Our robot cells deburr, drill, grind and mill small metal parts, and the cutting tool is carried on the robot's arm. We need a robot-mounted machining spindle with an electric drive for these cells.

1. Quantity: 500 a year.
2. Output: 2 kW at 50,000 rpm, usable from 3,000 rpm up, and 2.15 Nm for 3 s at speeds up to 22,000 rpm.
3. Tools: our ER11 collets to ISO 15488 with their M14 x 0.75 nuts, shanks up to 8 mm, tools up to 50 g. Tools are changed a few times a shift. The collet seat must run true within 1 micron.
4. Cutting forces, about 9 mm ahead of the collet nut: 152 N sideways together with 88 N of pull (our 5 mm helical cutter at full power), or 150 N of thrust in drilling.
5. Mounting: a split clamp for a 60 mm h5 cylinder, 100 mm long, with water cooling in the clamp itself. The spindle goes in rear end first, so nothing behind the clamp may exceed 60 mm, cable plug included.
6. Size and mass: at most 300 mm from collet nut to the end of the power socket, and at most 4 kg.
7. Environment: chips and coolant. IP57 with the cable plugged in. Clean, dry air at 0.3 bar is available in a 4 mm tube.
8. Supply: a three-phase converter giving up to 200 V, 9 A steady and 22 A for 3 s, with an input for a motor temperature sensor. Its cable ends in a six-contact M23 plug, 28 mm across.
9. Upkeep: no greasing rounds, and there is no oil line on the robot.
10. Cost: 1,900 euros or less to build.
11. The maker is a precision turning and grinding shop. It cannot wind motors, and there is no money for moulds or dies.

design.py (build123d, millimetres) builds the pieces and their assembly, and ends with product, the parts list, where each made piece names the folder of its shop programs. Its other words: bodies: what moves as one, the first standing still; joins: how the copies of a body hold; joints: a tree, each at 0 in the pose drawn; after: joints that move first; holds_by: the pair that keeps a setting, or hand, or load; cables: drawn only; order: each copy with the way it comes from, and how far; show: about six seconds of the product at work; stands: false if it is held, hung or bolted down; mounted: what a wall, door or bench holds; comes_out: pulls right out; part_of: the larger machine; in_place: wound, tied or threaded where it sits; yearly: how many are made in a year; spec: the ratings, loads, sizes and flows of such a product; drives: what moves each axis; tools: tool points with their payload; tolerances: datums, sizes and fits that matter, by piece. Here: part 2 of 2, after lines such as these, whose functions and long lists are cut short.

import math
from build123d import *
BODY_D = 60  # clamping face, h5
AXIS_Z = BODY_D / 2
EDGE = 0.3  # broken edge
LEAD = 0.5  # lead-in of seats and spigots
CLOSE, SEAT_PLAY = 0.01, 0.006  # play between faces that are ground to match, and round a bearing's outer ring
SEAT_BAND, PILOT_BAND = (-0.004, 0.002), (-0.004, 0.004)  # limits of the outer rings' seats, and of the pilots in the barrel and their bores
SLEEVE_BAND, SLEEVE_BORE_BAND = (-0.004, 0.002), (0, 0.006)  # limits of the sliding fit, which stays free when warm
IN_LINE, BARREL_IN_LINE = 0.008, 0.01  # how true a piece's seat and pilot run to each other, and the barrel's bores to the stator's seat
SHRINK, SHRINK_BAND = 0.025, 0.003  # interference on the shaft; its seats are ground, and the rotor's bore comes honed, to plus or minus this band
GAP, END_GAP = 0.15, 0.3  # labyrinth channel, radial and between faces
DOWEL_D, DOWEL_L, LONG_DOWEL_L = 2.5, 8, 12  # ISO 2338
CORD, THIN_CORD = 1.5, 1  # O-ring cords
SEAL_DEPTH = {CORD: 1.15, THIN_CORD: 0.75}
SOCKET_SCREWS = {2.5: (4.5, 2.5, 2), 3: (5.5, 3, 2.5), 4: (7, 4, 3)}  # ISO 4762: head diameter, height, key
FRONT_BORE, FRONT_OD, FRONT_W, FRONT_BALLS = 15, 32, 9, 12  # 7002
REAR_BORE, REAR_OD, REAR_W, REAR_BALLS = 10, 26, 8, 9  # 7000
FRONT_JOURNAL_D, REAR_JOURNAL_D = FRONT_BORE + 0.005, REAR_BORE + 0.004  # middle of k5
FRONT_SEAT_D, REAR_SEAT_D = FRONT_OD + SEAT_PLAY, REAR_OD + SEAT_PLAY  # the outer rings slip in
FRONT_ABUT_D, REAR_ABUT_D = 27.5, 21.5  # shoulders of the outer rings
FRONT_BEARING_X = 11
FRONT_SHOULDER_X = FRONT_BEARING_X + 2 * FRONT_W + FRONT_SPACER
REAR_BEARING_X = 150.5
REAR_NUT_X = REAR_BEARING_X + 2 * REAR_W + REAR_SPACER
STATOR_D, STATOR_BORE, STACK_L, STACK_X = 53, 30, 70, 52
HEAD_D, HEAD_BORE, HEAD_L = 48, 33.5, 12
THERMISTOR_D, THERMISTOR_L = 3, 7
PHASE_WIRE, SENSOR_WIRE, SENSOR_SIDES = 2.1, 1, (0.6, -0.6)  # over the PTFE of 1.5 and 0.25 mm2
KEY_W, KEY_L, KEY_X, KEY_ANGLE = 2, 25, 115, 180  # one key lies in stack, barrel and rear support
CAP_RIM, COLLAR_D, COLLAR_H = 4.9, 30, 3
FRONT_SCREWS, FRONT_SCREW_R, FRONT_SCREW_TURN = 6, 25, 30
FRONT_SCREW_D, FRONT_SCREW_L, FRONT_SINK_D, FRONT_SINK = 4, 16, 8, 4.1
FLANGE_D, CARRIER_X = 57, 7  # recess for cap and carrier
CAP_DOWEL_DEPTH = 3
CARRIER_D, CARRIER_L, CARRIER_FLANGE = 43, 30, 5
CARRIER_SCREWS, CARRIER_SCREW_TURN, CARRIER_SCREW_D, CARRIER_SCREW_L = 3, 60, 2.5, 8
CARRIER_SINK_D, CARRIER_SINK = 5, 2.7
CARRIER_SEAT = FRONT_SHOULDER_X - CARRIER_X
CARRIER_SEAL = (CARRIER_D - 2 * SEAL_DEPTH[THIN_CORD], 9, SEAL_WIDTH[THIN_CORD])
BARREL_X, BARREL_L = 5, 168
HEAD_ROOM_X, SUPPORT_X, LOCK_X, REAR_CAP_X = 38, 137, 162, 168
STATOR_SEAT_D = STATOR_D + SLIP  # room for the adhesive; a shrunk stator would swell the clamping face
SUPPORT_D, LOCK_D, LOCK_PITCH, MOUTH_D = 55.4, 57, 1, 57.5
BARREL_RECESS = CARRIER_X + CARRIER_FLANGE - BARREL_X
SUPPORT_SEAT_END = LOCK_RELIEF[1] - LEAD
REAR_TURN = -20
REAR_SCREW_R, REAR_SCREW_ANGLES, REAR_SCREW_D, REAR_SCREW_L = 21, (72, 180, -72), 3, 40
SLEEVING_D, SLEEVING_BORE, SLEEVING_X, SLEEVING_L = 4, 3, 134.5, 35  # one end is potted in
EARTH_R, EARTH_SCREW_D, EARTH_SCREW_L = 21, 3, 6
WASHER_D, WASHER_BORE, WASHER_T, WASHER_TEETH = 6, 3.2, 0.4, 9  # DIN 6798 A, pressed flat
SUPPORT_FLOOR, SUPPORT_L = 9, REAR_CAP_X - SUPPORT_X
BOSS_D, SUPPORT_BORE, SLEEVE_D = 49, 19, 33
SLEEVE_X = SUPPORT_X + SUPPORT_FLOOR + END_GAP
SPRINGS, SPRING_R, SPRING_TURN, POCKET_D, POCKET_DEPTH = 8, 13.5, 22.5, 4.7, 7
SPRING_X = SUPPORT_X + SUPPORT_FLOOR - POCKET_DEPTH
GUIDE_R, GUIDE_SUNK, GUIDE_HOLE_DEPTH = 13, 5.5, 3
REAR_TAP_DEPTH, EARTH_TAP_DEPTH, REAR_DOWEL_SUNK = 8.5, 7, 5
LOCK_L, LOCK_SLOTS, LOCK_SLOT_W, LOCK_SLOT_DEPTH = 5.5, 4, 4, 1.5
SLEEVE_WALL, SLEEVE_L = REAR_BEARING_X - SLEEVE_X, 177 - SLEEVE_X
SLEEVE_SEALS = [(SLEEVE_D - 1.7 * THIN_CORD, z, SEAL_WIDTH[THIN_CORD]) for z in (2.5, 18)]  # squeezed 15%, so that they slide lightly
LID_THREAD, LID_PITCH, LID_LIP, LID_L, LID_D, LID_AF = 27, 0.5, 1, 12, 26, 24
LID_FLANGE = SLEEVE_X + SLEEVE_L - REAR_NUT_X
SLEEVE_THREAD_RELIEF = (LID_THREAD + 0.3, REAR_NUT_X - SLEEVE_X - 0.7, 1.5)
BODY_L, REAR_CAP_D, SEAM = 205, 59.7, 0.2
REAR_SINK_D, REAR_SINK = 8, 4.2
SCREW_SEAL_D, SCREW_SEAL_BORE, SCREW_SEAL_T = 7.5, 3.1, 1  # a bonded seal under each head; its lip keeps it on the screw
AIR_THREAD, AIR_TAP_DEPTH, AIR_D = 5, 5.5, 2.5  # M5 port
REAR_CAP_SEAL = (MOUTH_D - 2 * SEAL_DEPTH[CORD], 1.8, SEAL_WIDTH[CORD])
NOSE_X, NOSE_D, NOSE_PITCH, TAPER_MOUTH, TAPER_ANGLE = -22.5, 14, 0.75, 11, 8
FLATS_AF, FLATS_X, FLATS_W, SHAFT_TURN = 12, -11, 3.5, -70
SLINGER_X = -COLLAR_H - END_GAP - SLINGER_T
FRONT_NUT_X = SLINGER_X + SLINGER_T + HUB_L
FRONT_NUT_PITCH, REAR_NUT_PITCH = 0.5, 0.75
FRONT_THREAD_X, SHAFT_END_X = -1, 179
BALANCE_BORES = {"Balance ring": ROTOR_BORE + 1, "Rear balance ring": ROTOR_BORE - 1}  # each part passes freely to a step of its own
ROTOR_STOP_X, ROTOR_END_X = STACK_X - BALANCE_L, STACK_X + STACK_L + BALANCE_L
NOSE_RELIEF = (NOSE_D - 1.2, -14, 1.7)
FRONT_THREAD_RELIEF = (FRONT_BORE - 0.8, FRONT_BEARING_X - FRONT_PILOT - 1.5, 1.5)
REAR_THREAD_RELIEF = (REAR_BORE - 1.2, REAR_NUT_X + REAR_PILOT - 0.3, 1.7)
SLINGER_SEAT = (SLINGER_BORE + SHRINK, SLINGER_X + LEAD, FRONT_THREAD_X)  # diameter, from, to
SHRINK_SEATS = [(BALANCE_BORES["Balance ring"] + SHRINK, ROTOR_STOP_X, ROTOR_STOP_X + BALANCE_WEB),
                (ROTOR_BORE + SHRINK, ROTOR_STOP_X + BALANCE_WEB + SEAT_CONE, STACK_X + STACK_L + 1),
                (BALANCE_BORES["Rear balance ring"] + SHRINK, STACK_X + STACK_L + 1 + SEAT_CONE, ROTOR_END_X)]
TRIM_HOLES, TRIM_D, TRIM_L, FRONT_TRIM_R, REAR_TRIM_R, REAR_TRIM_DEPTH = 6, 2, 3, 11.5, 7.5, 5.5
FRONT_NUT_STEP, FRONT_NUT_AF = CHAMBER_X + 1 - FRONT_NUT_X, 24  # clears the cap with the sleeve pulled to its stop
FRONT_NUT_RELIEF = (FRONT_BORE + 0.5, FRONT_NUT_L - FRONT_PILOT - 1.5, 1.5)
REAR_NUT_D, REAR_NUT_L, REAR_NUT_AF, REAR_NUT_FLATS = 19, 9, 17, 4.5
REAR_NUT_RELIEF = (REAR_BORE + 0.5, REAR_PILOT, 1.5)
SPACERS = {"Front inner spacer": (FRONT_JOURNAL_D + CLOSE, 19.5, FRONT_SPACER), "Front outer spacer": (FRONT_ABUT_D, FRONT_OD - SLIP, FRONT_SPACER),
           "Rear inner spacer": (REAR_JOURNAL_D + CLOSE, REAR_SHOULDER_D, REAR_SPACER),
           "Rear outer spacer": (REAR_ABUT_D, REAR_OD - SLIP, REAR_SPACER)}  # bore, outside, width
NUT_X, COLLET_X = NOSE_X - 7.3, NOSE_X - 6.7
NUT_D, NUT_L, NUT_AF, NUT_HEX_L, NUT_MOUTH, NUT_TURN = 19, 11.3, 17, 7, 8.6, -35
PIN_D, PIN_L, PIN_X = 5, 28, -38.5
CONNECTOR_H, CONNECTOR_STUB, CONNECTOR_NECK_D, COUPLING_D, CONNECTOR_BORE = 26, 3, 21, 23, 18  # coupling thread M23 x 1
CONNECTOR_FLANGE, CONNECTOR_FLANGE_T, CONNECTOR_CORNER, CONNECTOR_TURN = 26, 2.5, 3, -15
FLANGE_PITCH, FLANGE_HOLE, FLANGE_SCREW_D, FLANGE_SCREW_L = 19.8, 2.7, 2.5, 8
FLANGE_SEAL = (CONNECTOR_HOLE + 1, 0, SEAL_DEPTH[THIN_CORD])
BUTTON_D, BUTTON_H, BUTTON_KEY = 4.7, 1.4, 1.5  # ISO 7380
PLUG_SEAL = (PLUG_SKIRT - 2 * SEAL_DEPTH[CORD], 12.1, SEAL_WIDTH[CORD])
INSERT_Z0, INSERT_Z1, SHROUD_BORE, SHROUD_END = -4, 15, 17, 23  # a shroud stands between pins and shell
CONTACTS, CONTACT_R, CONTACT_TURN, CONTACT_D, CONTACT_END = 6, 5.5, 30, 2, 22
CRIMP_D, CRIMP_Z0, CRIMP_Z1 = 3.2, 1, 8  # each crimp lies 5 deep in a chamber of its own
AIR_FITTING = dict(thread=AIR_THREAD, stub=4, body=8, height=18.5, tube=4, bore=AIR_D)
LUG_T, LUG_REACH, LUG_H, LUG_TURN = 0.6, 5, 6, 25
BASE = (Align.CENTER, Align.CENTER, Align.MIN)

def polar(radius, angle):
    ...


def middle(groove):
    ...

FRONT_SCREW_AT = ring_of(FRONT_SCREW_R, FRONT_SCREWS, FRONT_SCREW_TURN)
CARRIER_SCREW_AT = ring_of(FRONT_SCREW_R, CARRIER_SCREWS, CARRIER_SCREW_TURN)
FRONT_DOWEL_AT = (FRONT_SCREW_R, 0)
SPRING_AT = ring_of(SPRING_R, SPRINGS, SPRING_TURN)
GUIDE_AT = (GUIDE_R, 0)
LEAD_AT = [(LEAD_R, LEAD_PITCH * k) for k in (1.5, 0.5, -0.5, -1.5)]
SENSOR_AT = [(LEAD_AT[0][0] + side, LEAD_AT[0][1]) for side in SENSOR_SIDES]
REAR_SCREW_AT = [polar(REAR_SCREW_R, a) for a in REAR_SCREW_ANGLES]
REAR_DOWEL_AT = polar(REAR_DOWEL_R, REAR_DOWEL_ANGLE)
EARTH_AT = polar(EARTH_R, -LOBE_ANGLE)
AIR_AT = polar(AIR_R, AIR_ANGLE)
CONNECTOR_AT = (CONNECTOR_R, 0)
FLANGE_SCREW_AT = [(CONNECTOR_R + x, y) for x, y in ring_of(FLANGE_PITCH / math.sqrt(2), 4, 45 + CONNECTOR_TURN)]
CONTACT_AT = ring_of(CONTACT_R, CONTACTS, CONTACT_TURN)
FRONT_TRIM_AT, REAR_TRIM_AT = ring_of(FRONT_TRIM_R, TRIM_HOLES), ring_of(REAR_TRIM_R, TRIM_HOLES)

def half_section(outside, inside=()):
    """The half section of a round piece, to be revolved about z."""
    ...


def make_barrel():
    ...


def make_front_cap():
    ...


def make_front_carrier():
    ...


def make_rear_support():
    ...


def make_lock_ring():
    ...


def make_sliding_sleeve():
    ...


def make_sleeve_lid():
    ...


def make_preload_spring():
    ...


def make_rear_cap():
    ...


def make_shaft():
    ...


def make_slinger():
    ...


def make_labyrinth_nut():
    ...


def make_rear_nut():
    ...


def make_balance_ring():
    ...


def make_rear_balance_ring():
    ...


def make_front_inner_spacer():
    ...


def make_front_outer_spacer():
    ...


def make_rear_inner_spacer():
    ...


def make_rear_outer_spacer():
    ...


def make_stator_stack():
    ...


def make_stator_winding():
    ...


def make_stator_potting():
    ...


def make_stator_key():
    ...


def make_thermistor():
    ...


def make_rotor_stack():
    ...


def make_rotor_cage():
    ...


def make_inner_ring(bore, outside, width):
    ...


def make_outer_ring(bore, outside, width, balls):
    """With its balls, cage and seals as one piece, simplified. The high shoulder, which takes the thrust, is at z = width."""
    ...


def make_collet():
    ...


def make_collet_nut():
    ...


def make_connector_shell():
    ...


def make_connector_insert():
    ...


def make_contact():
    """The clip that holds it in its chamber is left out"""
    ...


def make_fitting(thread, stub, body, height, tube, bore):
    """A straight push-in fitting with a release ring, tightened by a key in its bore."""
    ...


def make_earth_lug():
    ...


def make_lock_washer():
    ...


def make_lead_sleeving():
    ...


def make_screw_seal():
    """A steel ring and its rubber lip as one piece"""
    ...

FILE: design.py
def make_flange_screw():
    d = FLANGE_SCREW_D
    with BuildPart() as screw:
        with BuildSketch(Plane.XZ):
            with BuildLine():
                Polyline((BUTTON_KEY * 0.65, BUTTON_H), (0, BUTTON_H), (0, -FLANGE_SCREW_L), (d / 2 - EDGE, -FLANGE_SCREW_L), (d / 2, EDGE - FLANGE_SCREW_L),
                         (d / 2, 0), (BUTTON_D / 2, 0), (BUTTON_D / 2, EDGE))
                RadiusArc((BUTTON_D / 2, EDGE), (BUTTON_KEY * 0.65, BUTTON_H), -d)
            make_face()
        revolve(axis=Axis.Z)
        with BuildSketch(Plane.XY.offset(BUTTON_H)):
            RegularPolygon(BUTTON_KEY / 2, 6, major_radius=False)
        extrude(amount=-0.65 * BUTTON_H, mode=Mode.SUBTRACT)
    return screw.part


def make_socket_screw(d, length):
    head, height, key = SOCKET_SCREWS[d]
    with BuildPart() as screw:
        revolve(half_section([(d, -length, 0.12 * d), (d, 0), (head, 0), (head, height, 0.1 * d)]), Axis.Z)
        with BuildSketch(Plane.XY.offset(height)):
            RegularPolygon(key / 2, 6, major_radius=False)
        extrude(amount=-0.55 * height, mode=Mode.SUBTRACT)
    return screw.part


def make_trim_screw():
    with BuildPart() as screw:
        revolve(half_section([(TRIM_D, -TRIM_L, EDGE), (TRIM_D, 0)]), Axis.Z)
        with BuildSketch():
            RegularPolygon(0.45, 6, major_radius=False)
        extrude(amount=-1.2, mode=Mode.SUBTRACT)
    return screw.part


def make_dowel(d, length):
    with BuildPart() as dowel:
        Cylinder(d / 2, length, align=BASE)
        chamfer(dowel.edges().filter_by(GeomType.CIRCLE), d / 10)
    return dowel.part


def make_o_ring(bore, cord):
    with BuildPart() as ring:
        Torus((bore + cord) / 2, cord / 2)
    return ring.part


O_RINGS = {"Front cap seal": (40, CORD), "Carrier seal": (41, THIN_CORD), "Sleeve seal": (31, THIN_CORD), "Rear cap seal": (55, CORD),
           "Connector seal": (FLANGE_SEAL[0], THIN_CORD), "Plug seal": (20.5, CORD), "Air fitting seal": (AIR_THREAD, THIN_CORD)}


def at(x, spot=(0, 0), turn=0):
    """The place on the spindle's axis at station x, turned about it and moved to a spot of the cross-section."""
    return Location(Plane((x, 0, AXIS_Z), x_dir=(0, -1, 0), z_dir=(1, 0, 0))) * Rot(0, 0, turn) * Pos(*spot)


def rear(x, spot=(0, 0)):
    return at(x, spot, REAR_TURN)


def point(place):
    return [round(v, 3) for v in place.position]


FLIP = Rot(180, 0, 0)
FRONT_BEARINGS_X = [FRONT_BEARING_X, FRONT_SHOULDER_X - FRONT_W]
REAR_BEARINGS_X = [REAR_BEARING_X, REAR_NUT_X - REAR_W]
HEAD_END_X = STACK_X + STACK_L + HEAD_L
LUG = rear(REAR_CAP_X, EARTH_AT) * Rot(0, 0, LUG_TURN)
SOCKET = rear(BODY_L, CONNECTOR_AT) * Rot(0, 0, CONNECTOR_TURN)

if __name__ == "__main__":
    seal = {name: make_o_ring(*sizes) for name, sizes in O_RINGS.items()}
    front_inner, front_outer = make_inner_ring(FRONT_BORE, FRONT_OD, FRONT_W), make_outer_ring(FRONT_BORE, FRONT_OD, FRONT_W, FRONT_BALLS)
    rear_inner, rear_outer = make_inner_ring(REAR_BORE, REAR_OD, REAR_W), make_outer_ring(REAR_BORE, REAR_OD, REAR_W, REAR_BALLS)
    front_screw, carrier_screw = make_socket_screw(FRONT_SCREW_D, FRONT_SCREW_L), make_socket_screw(CARRIER_SCREW_D, CARRIER_SCREW_L)
    rear_screw, trim_screw, dowel = make_socket_screw(REAR_SCREW_D, REAR_SCREW_L), make_trim_screw(), make_dowel(DOWEL_D, DOWEL_L)
    spring, contact, sleeving, screw_seal, flange_screw = make_preload_spring(), make_contact(), make_lead_sleeving(), make_screw_seal(), make_flange_screw()
    trim_places = [*[at(FRONT_NUT_X + FRONT_NUT_STEP, spot) * FLIP for spot in FRONT_TRIM_AT[::3]], *[at(REAR_NUT_X + REAR_NUT_L, spot) for spot in REAR_TRIM_AT[::3]]]
    half, thin_half = SEAL_DEPTH[CORD] / 2, SEAL_DEPTH[THIN_CORD] / 2

    assembly = Compound(children=[
        at(BARREL_X) * make_barrel(),  # Barrel-1
        rear(STACK_X) * make_stator_stack(),  # Stator stack-1
        rear(STACK_X) * make_stator_winding(),  # Stator winding-1
        rear(STACK_X) * make_stator_potting(),  # Stator potting-1
        rear(HEAD_END_X - THERMISTOR_L, LEAD_AT[0]) * make_thermistor(),  # Thermistor-1
        rear(KEY_X, polar(STATOR_D / 2, KEY_ANGLE)) * make_stator_key(),  # Stator key-1
        at(CARRIER_X) * make_front_carrier(),  # Front carrier-1
        *[at(CARRIER_X + CARRIER_SINK, spot) * FLIP * carrier_screw for spot in CARRIER_SCREW_AT],  # Carrier screw
        at(CARRIER_X - CAP_DOWEL_DEPTH + LEAD, FRONT_DOWEL_AT) * make_dowel(DOWEL_D, LONG_DOWEL_L),  # Front dowel-1
        *[at(x) * front_outer for x in FRONT_BEARINGS_X],  # Front bearing outer
        *[at(x) * front_inner for x in FRONT_BEARINGS_X],  # Front bearing inner
        at(FRONT_BEARING_X + FRONT_W) * make_front_outer_spacer(),  # Front outer spacer-1
        at(FRONT_BEARING_X + FRONT_W) * make_front_inner_spacer(),  # Front inner spacer-1
        at(0) * make_front_cap(),  # Front cap-1
        *[at(FRONT_SINK, spot) * FLIP * front_screw for spot in FRONT_SCREW_AT],  # Front screw
        rear(SUPPORT_X) * make_rear_support(),  # Rear support-1
        rear(SUPPORT_X + SUPPORT_FLOOR - GUIDE_SUNK, GUIDE_AT) * dowel,  # Dowel-1
        rear(REAR_CAP_X - REAR_DOWEL_SUNK, REAR_DOWEL_AT) * dowel,  # Dowel-2
        *[rear(SLEEVING_X, spot) * sleeving for spot in LEAD_AT],  # Lead sleeving
        rear(LOCK_X) * make_lock_ring(),  # Lock ring-1
        *[rear(SPRING_X, spot) * spring for spot in SPRING_AT],  # Preload spring
        rear(SLEEVE_X) * make_sliding_sleeve(),  # Sliding sleeve-1
        *[at(x + REAR_W) * FLIP * rear_outer for x in REAR_BEARINGS_X],  # Rear bearing outer
        *[at(x + REAR_W) * FLIP * rear_inner for x in REAR_BEARINGS_X],  # Rear bearing inner
        at(REAR_BEARING_X + REAR_W) * make_rear_outer_spacer(),  # Rear outer spacer-1
        at(REAR_BEARING_X + REAR_W) * make_rear_inner_spacer(),  # Rear inner spacer-1
        rear(REAR_NUT_X) * make_sleeve_lid(),  # Sleeve lid-1
        LUG * make_earth_lug(),  # Earth lug-1
        LUG * Pos(0, 0, LUG_T) * make_lock_washer(),  # Lock washer-1
        LUG * Pos(0, 0, LUG_T + WASHER_T) * make_socket_screw(EARTH_SCREW_D, EARTH_SCREW_L),  # Earth screw-1
        rear(REAR_CAP_X) * make_rear_cap(),  # Rear cap-1
        *[rear(BODY_L - REAR_SINK + SCREW_SEAL_T, spot) * rear_screw for spot in REAR_SCREW_AT],  # Rear screw
        SOCKET * make_connector_shell(),  # Connector shell-1
        SOCKET * make_connector_insert(),  # Connector insert-1
        *[SOCKET * Pos(*spot) * contact for spot in CONTACT_AT],  # Contact
        *[rear(BODY_L + CONNECTOR_FLANGE_T, spot) * flange_screw for spot in FLANGE_SCREW_AT],  # Flange screw
        rear(BODY_L, AIR_AT) * make_fitting(**AIR_FITTING),  # Air fitting-1
        at(0, turn=SHAFT_TURN) * make_shaft(),  # Shaft-1
        at(STACK_X) * make_rotor_stack(),  # Rotor stack-1
        at(STACK_X) * make_rotor_cage(),  # Rotor cage-1
        at(ROTOR_STOP_X) * make_balance_ring(),  # Balance ring-1
        at(ROTOR_END_X) * FLIP * make_rear_balance_ring(),  # Rear balance ring-1
        *[place * trim_screw for place in trim_places],  # Trim screw
        at(FRONT_NUT_X) * make_labyrinth_nut(),  # Labyrinth nut-1
        at(REAR_NUT_X) * make_rear_nut(),  # Rear nut-1
        at(SLINGER_X) * make_slinger(),  # Slinger-1
        at(COLLET_X) * make_collet(),  # Collet-1
        at(NUT_X, turn=NUT_TURN) * make_collet_nut(),  # Collet nut-1
        at(PIN_X) * make_dowel(PIN_D, PIN_L),  # Tool pin-1
        at(CARRIER_X + half) * seal["Front cap seal"],  # Front cap seal-1
        at(CARRIER_X + middle(CARRIER_SEAL)) * seal["Carrier seal"],  # Carrier seal-1
        *[at(SLEEVE_X + middle(groove)) * seal["Sleeve seal"] for groove in SLEEVE_SEALS],  # Sleeve seal
        at(REAR_CAP_X + middle(REAR_CAP_SEAL)) * seal["Rear cap seal"],  # Rear cap seal-1
        *[rear(BODY_L - REAR_SINK, spot) * screw_seal for spot in REAR_SCREW_AT],  # Screw seal
        rear(BODY_L + thin_half, CONNECTOR_AT) * seal["Connector seal"],  # Connector seal-1
        rear(BODY_L + middle(PLUG_SEAL), CONNECTOR_AT) * seal["Plug seal"],  # Plug seal-1
        rear(BODY_L + thin_half, AIR_AT) * seal["Air fitting seal"],  # Air fitting seal-1
    ])


def copies(name, count):
    return [f"{name}-{k + 1}" for k in range(count)]


def thread(male, d, pitch, z0, z1):
    return {"male": male, "d": d, "pitch": pitch, "from": [0, 0, z0], "to": [0, 0, z1]}


def made(name, material, finish, **more):
    return {name: {"folder": name.lower().replace(" ", "_"), "material": material, "finish": finish, **more}}


def bought(name, title, material, finish, grams, **more):
    return {name: {"bought": title, "material": material, "finish": finish, "grams": grams, **more}}


def limits(d, z, band, **more):
    return {"at": [0, 0, z], "d": d, "size": band, **more}


def put(names, way, travel):
    return {"put": names.split(", ") if isinstance(names, str) else names, "from": way, "travel": travel}


def wire(d, colour, straight, loop, contact):
    """A lead: straight to the mouth of its sleeving or lug, round its loop, and straight up a chamber of the insert to its contact."""
    mouth, crimp = [SOCKET * Pos(*CONTACT_AT[contact], z) for z in (INSERT_Z0, CRIMP_Z0)]
    places = [straight[-1], *[rear(x, spot) for *spot, x in loop], mouth]
    curve = Spline(*[place.position for place in places], tangents=[BACK, BACK], tangent_scalars=[1, 1])
    bends = [[[round(v, 3) for v in vector] for vector in (curve @ (k / 12), curve % (k / 12))] for k in range(13)]
    way = [*[[point(place), BACK] for place in straight[:-1]], *bends, [point(crimp), BACK]]
    return {"d": d, "finish": f"{colour} plastic", "through": [["housing", *stop] for stop in way]}


FRONT, BACK = [-1, 0, 0], [1, 0, 0]
MOTOR = "frameless two-pole induction motor 53 x 30 x 70, potted, three-phase 200 V 2000 W, 22 A peak"
FRONT_BEARING = "hybrid angular contact ball bearing 7002 C 2RZ P4, 15 x 32 x 9"
REAR_BEARING = "hybrid angular contact ball bearing 7000 C 2RZ P4, 10 x 26 x 8"
RECEPTACLE = "M23 power connector, keyed flange receptacle, 5 + PE, 630 V 28 A, IP67"
FERRITIC, MARTENSITIC, BEARING_STEEL = "stainless steel 430", "stainless steel 420", "bearing steel 100Cr6"
SLEEVING_END_X = SLEEVING_X + SLEEVING_L
# Each lead has the slack to be wired outside the closed cap, and lies in a loop: spots of the rear pattern with their stations
PHASE_LOOPS = [[(22.5, 1.5, 182.5), (13, 11, 193), (-5.5, 11, 189.5), (-6, 3, 187.5)],
               [(20, 0, 181.5), (8.5, 13, 188.5), (-13, 9, 187), (-9, -2.5, 183.5)],
               [(17, -5.5, 179), (7.5, 10.5, 185), (-8, 7, 184.5), (-7, -2.5, 186.5)]]
SENSOR_LOOPS = [[(20.5, 7.5, 180.5), (13.5, 10, 190), (-8, 10, 183), (-5.5, -1, 185)],
                [(18.5, 5.5, 180.5), (1, 16, 187), (-5, 8, 187), (-2, 3, 189)]]
EARTH_LOOP = [(19, -8.5, 181), (10.5, 11.5, 182.5), (-9, 12, 185.5), (-8.5, 2, 188.5)]

product = {
    "name": "Robot-mounted motor spindle",
    "yearly": 500,
    "pieces": {
        **made("Barrel", FERRITIC, "stainless steel", threads=[thread(False, LOCK_D, LOCK_PITCH, LOCK_X - BARREL_X, REAR_CAP_X - BARREL_X)]),
        **made("Front cap", "stainless steel 303", "stainless steel"),
        **made("Front carrier", FERRITIC, "stainless steel"),
        **made("Rear support", MARTENSITIC, "stainless steel"),
        **made("Lock ring", "brass C360", "brass", threads=[thread(True, LOCK_D, LOCK_PITCH, 0, LOCK_L)]),
        **made("Sliding sleeve", "case-hardening steel 16MnCr5", "steel", threads=[thread(False, LID_THREAD, LID_PITCH, sum(SLEEVE_THREAD_RELIEF[1:]), SLEEVE_L)]),
        **made("Sleeve lid", "brass C360", "brass", threads=[thread(True, LID_THREAD, LID_PITCH, LID_LIP, LID_FLANGE)]),
        **made("Preload spring", "spring steel", "steel"),
        **made("Rear cap", "aluminium 6061-T6", "#1f8a4c anodised aluminium"),
        **made("Shaft", MARTENSITIC, "steel", threads=[thread(True, NOSE_D, NOSE_PITCH, NOSE_X, NOSE_RELIEF[1]),
                                                       thread(True, FRONT_BORE, FRONT_NUT_PITCH, FRONT_THREAD_X, FRONT_THREAD_RELIEF[1]),
                                                       thread(True, REAR_BORE, REAR_NUT_PITCH, sum(REAR_THREAD_RELIEF[1:]), SHAFT_END_X)]),
        **made("Slinger", MARTENSITIC, "stainless steel"),
        **made("Labyrinth nut", "alloy steel 42CrMo4", "blackened steel", threads=[thread(False, FRONT_BORE, FRONT_NUT_PITCH, 0, FRONT_NUT_RELIEF[1])]),
        **made("Rear nut", "alloy steel 42CrMo4", "blackened steel", threads=[thread(False, REAR_BORE, REAR_NUT_PITCH, sum(REAR_NUT_RELIEF[1:]), REAR_NUT_L)]),
        **{name: entry for ring in BALANCE_BORES for name, entry in made(ring, "titanium grade 2", "titanium").items()},
        **{name: entry for spacer in SPACERS for name, entry in made(spacer, BEARING_STEEL, "steel").items()},
        **bought("Stator stack", MOTOR, "electrical steel M270-35A", "dark grey steel", 600),
        **bought("Stator winding", MOTOR, "copper", "copper", 200),
        **bought("Stator potting", MOTOR, "epoxy resin, class H", "black plastic", 28),
        **bought("Stator key", f"key steel DIN 6880, {KEY_W} x {KEY_W} x {KEY_L}", "steel C45", "steel", 0.8),
        **bought("Thermistor", "PTC thermistor 130 C, DIN 44081", "ceramic", "blue plastic", 0.2),
        **bought("Rotor stack", MOTOR, "electrical steel M270-35A", "dark grey steel", 162),
        **bought("Rotor cage", MOTOR, "copper", "copper", 73),
        **bought("Front bearing outer", FRONT_BEARING, BEARING_STEEL, "steel", 17),
        **bought("Front bearing inner", FRONT_BEARING, BEARING_STEEL, "steel", 9),
        **bought("Rear bearing outer", REAR_BEARING, BEARING_STEEL, "steel", 12),
        **bought("Rear bearing inner", REAR_BEARING, BEARING_STEEL, "steel", 5),
        **bought("Collet", "ER11 spring collet 5 mm, ISO 15488", "spring steel", "blackened steel", 6),
        **bought("Collet nut", "ER11 A collet nut M14 x 0.75", "alloy steel 42CrMo4", "#55524f steel", 12,
                 threads=[thread(False, NOSE_D, NOSE_PITCH, NOSE_X - NUT_X - 1.5, NUT_L)]),
        **bought("Tool pin", f"hardened and ground test pin {PIN_D} h6 x {PIN_L}", BEARING_STEEL, "steel", 4.3),
        **bought("Connector shell", RECEPTACLE, "brass C360", "nickel", 32),
        **bought("Connector insert", RECEPTACLE, "PBT-GF30 V0", "black plastic", 7),
        **bought("Contact", RECEPTACLE, "brass C360", "gold", 1),
        **bought("Air fitting", "push-in fitting M5, 4 mm tube", "brass C360", "nickel", 5, threads=[thread(True, AIR_THREAD, 0.8, 0, -AIR_FITTING["stub"])]),
        **bought("Earth lug", "earth ring terminal M3, 1.5 mm2, angled", "copper", "tin", 0.5),
        **bought("Lock washer", "serrated lock washer DIN 6798 A 3.2", "stainless spring steel 301", "stainless steel", 0.06),
        **bought("Lead sleeving", "glass-fibre insulating sleeving, class H, bore 3", "fabric", "white plastic", 0.3),
        **bought("Screw seal", "self-centring bonded seal M3, stainless steel and FKM", "stainless steel 304", "stainless steel", 0.2),
        "Front screw": {"bought": f"ISO4762 M{FRONT_SCREW_D}x{FRONT_SCREW_L}", "finish": "stainless steel"},
        "Carrier screw": {"bought": f"ISO4762 M{CARRIER_SCREW_D}x{CARRIER_SCREW_L}", "finish": "stainless steel"},
        "Rear screw": {"bought": f"ISO4762 M{REAR_SCREW_D}x{REAR_SCREW_L}", "finish": "stainless steel"},
        "Earth screw": {"bought": f"ISO4762 M{EARTH_SCREW_D}x{EARTH_SCREW_L}", "finish": "stainless steel"},
        "Flange screw": {"bought": f"ISO7380 M{FLANGE_SCREW_D}x{FLANGE_SCREW_L}", "finish": "stainless steel"},
        "Trim screw": {"bought": f"ISO4026 M{TRIM_D}x{TRIM_L}", "finish": "stainless steel"},
        "Front dowel": {"bought": f"ISO2338 {DOWEL_D}x{LONG_DOWEL_L}"},
        "Dowel": {"bought": f"ISO2338 {DOWEL_D}x{DOWEL_L}"},
        **{name: {"bought": f"ORING {bore}x{cord}", "material": "rubber FKM", "finish": "black rubber"} for name, (bore, cord) in O_RINGS.items()},
    },
    # The sleeve, with its lid and the rear outer rings, floats by tenths on its springs; it is counted with the housing
    "bodies": {
        "housing": ["Barrel-1"],
        "rotor": ["Shaft-1", "Rotor stack-1", "Rotor cage-1", "Balance ring-1", "Rear balance ring-1", *copies("Trim screw", 4), *copies("Front bearing inner", 2),
                  *copies("Rear bearing inner", 2), "Front inner spacer-1", "Rear inner spacer-1", "Labyrinth nut-1", "Rear nut-1", "Slinger-1"],
        "chuck": ["Collet nut-1", "Collet-1"],
        "tool": ["Tool pin-1"],
    },

    "joins": [
        # Heat-curing epoxy for 180 C beds the stator; its key takes the torque whatever the bond does.
        ["Stator stack-1", "Barrel-1", "glue"], ["Stator key-1", "Stator stack-1", "glue"], ["Thermistor-1", "Stator winding-1", "glue"],
        *[[sleeving, "Stator potting-1", "glue"] for sleeving in copies("Lead sleeving", len(LEAD_AT))],
        ["Front dowel-1", "Barrel-1", "press"], *[[pin, "Rear support-1", "press"] for pin in copies("Dowel", 2)],
        # Rotor and balance rings are shrunk on warm. The bearings go on cold, pushed by their inner rings while the shaft stands on its other end.
        *[[ring, "Shaft-1", "press"] for ring in ("Rotor stack-1", "Balance ring-1", "Rear balance ring-1", "Slinger-1", *copies("Front bearing inner", 2),
                                                  *copies("Rear bearing inner", 2))],
        ["Collet-1", "Collet nut-1", "snap"],
        # Thread locking compound, of the strength that hand tools undo.
        ["Labyrinth nut-1", "Shaft-1", "glue"], ["Rear nut-1", "Shaft-1", "glue"], ["Sleeve lid-1", "Sliding sleeve-1", "glue"], ["Lock ring-1", "Barrel-1", "glue"],
        *[[screw, nut, "glue"] for screw, nut in zip(copies("Trim screw", 4), 2 * ["Labyrinth nut-1"] + 2 * ["Rear nut-1"])],
        *[[screw, "Barrel-1", "glue"] for screw in copies("Front screw", FRONT_SCREWS) + copies("Carrier screw", CARRIER_SCREWS)],
        *[[screw, "Rear support-1", "glue"] for screw in copies("Rear screw", 3)],
        *[[screw, "Rear cap-1", "glue"] for screw in copies("Flange screw", 4)],
    ],
    "joints": [{"name": "spindle", "type": "hinge", "on": "housing", "moves": "rotor", "at": [FRONT_BEARING_X, 0, AXIS_Z], "axis": FRONT},
               # Set by hand for a tool change: the nut draws the collet into the taper, and pulls it out again by its groove.
               {"name": "collet nut", "type": "screw", "on": "rotor", "moves": "chuck", "at": [NOSE_X, 0, AXIS_Z], "axis": FRONT, "pitch": NOSE_PITCH,
                "range": [0, 6 * 360], "comes_out": True, "holds_by": ["Collet-1", "Shaft-1"]},
               {"name": "tool shank", "type": "slide", "on": "chuck", "moves": "tool", "at": [COLLET_X, 0, AXIS_Z], "axis": FRONT, "range": [0, 22],
                "after": {"collet nut": 360}, "comes_out": True, "holds_by": ["Collet-1", "Tool pin-1"]}],
    # Direct drive: 2.15 N m for 3 s up to 22,000 rpm, and 2 kW, which is 0.38 N m, at 50,000 rpm. The converter does the braking.
    "drives": [{"joint": "spindle", "by": ["Stator stack-1", "Rotor stack-1"], "rated": 0.38, "peak": 2.15, "speed": 50000 * 6, "brake": False}],
    "tools": [{"on": "Tool pin-1", "at": [PIN_X, 0, AXIS_Z], "payload_kg": 0.05}],
    # Supply: one rail, three phases from the frequency converter in the robot's cabinet: 200 V from 480 to 860 Hz, 9 A steady and 22 A for 3 s.
    # Motor: U, V and W by three leads of 1.5 mm2 from 28 A contacts of the receptacle; the star point lies in the winding head.
    # Thermistor: two leads of 0.25 mm2, in sleeving of their own, to the converter's PTC input, 2.5 V and 1 mA; it trips at 130 C.
    # Earth: 1.5 mm2 from the PE contact to a lug, lock washer and screw of its own on the rear support; bare faces carry it on to barrel, stator and cap.
    # Fuses, current limit and overload trip are the converter's.
    # No brake, encoder, fan or board. The cell's stop button makes the converter brake and then cut its output.
    # The pressure switch for the air line comes loose with the spindle and is wired to the cell's control; it isn't modelled.
    "cables": [
        *[wire(PHASE_WIRE, colour, [rear(x, spot) for x in (HEAD_END_X, SLEEVING_END_X)], loop, contact)
          for colour, spot, loop, contact in zip(("brown", "black", "grey"), LEAD_AT[1:], PHASE_LOOPS, (4, 0, 5))],
        *[wire(SENSOR_WIRE, "white", [rear(x, spot) for x in (HEAD_END_X, SLEEVING_END_X)], loop, contact)
          for spot, loop, contact in zip(SENSOR_AT, SENSOR_LOOPS, (1, 2))],
        wire(PHASE_WIRE, "#9acd32", [LUG * Pos(LUG_REACH, 0, LUG_H)], EARTH_LOOP, 3),
    ],
    "order": [
        {"put": ["Barrel-1"]},
        put("Front dowel-1", FRONT, 15),
        {"group": "stator", "steps": [
            {"put": ["Stator stack-1", "Stator winding-1"]},
            put("Thermistor-1", BACK, 10),
            {"put": ["Stator potting-1"], "in_place": "poured"},
            *[put(sleeving, BACK, 10) for sleeving in copies("Lead sleeving", len(LEAD_AT))],
            put("Stator key-1", BACK, 25)]},
        put("@stator", BACK, 140),
        # Before the carrier goes on, this rotor is balanced to G0.4 by drilling its two rings.
        {"group": "shaft cartridge", "steps": [
            {"put": ["Shaft-1"]},
            put("Balance ring-1", BACK, 140),
            put("Rotor stack-1, Rotor cage-1", BACK, 135),
            put("Rear balance ring-1", BACK, 60),
            put("Front carrier-1", FRONT, 65),
            put("Front bearing outer-2, Front bearing inner-2", FRONT, 60),
            put("Front inner spacer-1, Front outer spacer-1", FRONT, 50),
            put("Front bearing outer-1, Front bearing inner-1", FRONT, 50),
            put("Labyrinth nut-1", FRONT, 40),
            put("Carrier seal-1", BACK, 165)]},
        put("@shaft cartridge", FRONT, 180),
        put(copies("Carrier screw", CARRIER_SCREWS), FRONT, 20),
        {"group": "rear bearing seat", "steps": [
            {"put": ["Rear support-1"]},
            put("Dowel-1, Dowel-2", BACK, 30)]},
        put("@rear bearing seat", BACK, 45),
        put("Lock ring-1", BACK, 20),
        put(copies("Preload spring", SPRINGS), BACK, 42),
        {"group": "greased sleeve", "steps": [
            {"put": ["Sliding sleeve-1"]},
            put("Sleeve seal-1", FRONT, 8),
            put("Sleeve seal-2", BACK, 15)]},
        put("@greased sleeve", BACK, 35),
        put("Rear bearing outer-1, Rear bearing inner-1", BACK, 32),
        put("Rear inner spacer-1, Rear outer spacer-1", BACK, 24),
        put("Rear bearing outer-2, Rear bearing inner-2", BACK, 22),
        put("Rear nut-1", BACK, 14),
        # The preload seats all four bearings, so the spindle now runs with both ends open, and is trimmed at its nuts.
        put(copies("Trim screw", 4)[:2], FRONT, 12),
        put(copies("Trim screw", 4)[2:], BACK, 12),
        put("Sleeve lid-1", BACK, 14),
        put("Front cap seal-1", FRONT, 35),
        put("Front cap-1", FRONT, 40),
        put(copies("Front screw", FRONT_SCREWS), FRONT, 25),
        put("Slinger-1", FRONT, 25),
        put("Earth lug-1", BACK, 12),
        put("Lock washer-1", BACK, 12),
        put("Earth screw-1", BACK, 15),
        # The cap goes on while the leads are held straight through its connector hole, so that none can be pinched.
        {"group": "rear cap with fitting", "steps": [
            {"put": ["Rear cap-1"]},
            put("Air fitting seal-1", BACK, 8),
            put("Air fitting-1", BACK, 12),
            put("Rear cap seal-1", FRONT, 8)]},
        put("@rear cap with fitting", BACK, 25),
        *[step for screw, seal in zip(copies("Rear screw", 3), copies("Screw seal", 3)) for step in (
            {"group": f"{screw} with seal", "steps": [{"put": [screw]}, put(seal, FRONT, 45)]}, put(f"@{screw} with seal", BACK, 50))],
        # The leads end in their contacts, which click into the keyed insert outside the cap; then the receptacle goes home.
        {"group": "wired receptacle", "steps": [
            {"put": ["Connector shell-1", "Connector insert-1"]},
            put("Connector seal-1", FRONT, 8),
            put(copies("Contact", CONTACTS), FRONT, 28)]},
        put("@wired receptacle", BACK, 30),
        put(copies("Flange screw", 4), BACK, 35),
        put("Plug seal-1", BACK, 18),
        # With the sealing air on, the collet taper is sparked out while the shaft runs in its own bearings, which takes their runout out of it.
        {"group": "collet with tool", "steps": [
            {"put": ["Collet nut-1"]},
            put("Collet-1", BACK, 15),
            put("Tool pin-1", FRONT, 22)]},
        put("@collet with tool", FRONT, 20),
    ],
    "show": [{"move": {"spindle": 135}, "seconds": 0.7, "steady": True}, {"move": {"spindle": 1305}, "seconds": 2.2, "steady": True},
             {"move": {"spindle": 1440}, "seconds": 0.6, "steady": True}, {"move": {"collet nut": 360}, "seconds": 0.7},
             {"move": {"tool shank": 22}, "seconds": 0.5}, {"move": {"tool shank": 0}, "seconds": 0.5}, {"move": {"collet nut": 0}, "seconds": 0.7},
             {"move": {"spindle": 2160}, "seconds": 1.4, "steady": True}],
    # What is pressed or shrunk on the shaft must stay tight at top speed and warm.
    "tolerances": {"Shaft": {"features": [
        *[{"at": [d / 2, 0, (x0 + x1) / 2], "size": [-SHRINK_BAND, SHRINK_BAND]} for d, x0, x1 in (SLINGER_SEAT, *SHRINK_SEATS)],
        *[{"at": [d / 2, 0, x], "size": "js5"} for d, x in ((FRONT_JOURNAL_D, FRONT_BEARINGS_X[1]), (REAR_JOURNAL_D, REAR_BEARINGS_X[1]))]]},
        # The seats from the front pair through the barrel to the rear pair keep the four bearings in line.
        "Barrel": {"datums": [[0, FLANGE_D / 2 - LEAD, BARREL_RECESS], [0, STATOR_SEAT_D / 2, BARREL_L / 2]],
                   "features": [limits(BODY_D, BARREL_L / 2, "h5"), limits(CARRIER_D, BARREL_RECESS + 1, PILOT_BAND, position=BARREL_IN_LINE),
                                limits(SUPPORT_D, SUPPORT_SEAT_END - 1, PILOT_BAND, position=BARREL_IN_LINE)]},
        "Front carrier": {"features": [*[limits(CARRIER_D - CLOSE, z, PILOT_BAND) for z in (CARRIER_SEAL[1] - 1, CARRIER_SEAT)],
                                       limits(FRONT_SEAT_D, CARRIER_SEAT / 2, SEAT_BAND, position=IN_LINE)]},
        "Rear support": {"features": [limits(SUPPORT_D - CLOSE, SUPPORT_L / 2, PILOT_BAND, position=IN_LINE), limits(SLEEVE_D, SUPPORT_L / 2, SLEEVE_BORE_BAND)]},
        "Sliding sleeve": {"datums": [[0, REAR_ABUT_D / 2 + 1, SLEEVE_WALL], [0, (SLEEVE_D - CLOSE) / 2, SLEEVE_L / 2]],
                           "features": [*[limits(SLEEVE_D - CLOSE, z - 1, SLEEVE_BAND) for _, z, _ in (*SLEEVE_SEALS, SLEEVE_THREAD_RELIEF)],
                                        limits(REAR_SEAT_D, SLEEVE_L / 2, SEAT_BAND, position=IN_LINE)]}},
    "stands": False,
    "mounted": ["Barrel-1"],
    "part_of": "machining robot",
    "spec": {
        "grams": 3200,
        "size": [BODY_L + CONNECTOR_H - PIN_X, BODY_D, BODY_D],
        "volts": 200, "watts": 2000,
        "ip": 57,  # with the plug on and the sealing air running; without the air the labyrinth only keeps out splashes
        "loads": [{"on": "Tool pin-1", "newtons": 152, "way": [0, 0, -1], "at": [PIN_X, 0, AXIS_Z]},
                  {"on": "Tool pin-1", "newtons": 150, "way": BACK, "at": [PIN_X, 0, AXIS_Z]},
                  {"on": "Tool pin-1", "newtons": 88, "way": FRONT, "at": [PIN_X, 0, AXIS_Z]},
                  {"joint": "spindle", "newton_metres": 2.15}],
        "flows": [{"of": "air", "bar": 0.3, "in": point(rear(BODY_L + 12, AIR_AT)), "out": point(at(-COLLAR_H - END_GAP, (COLLAR_D / 2 - 1, 0)))}],
    },
}
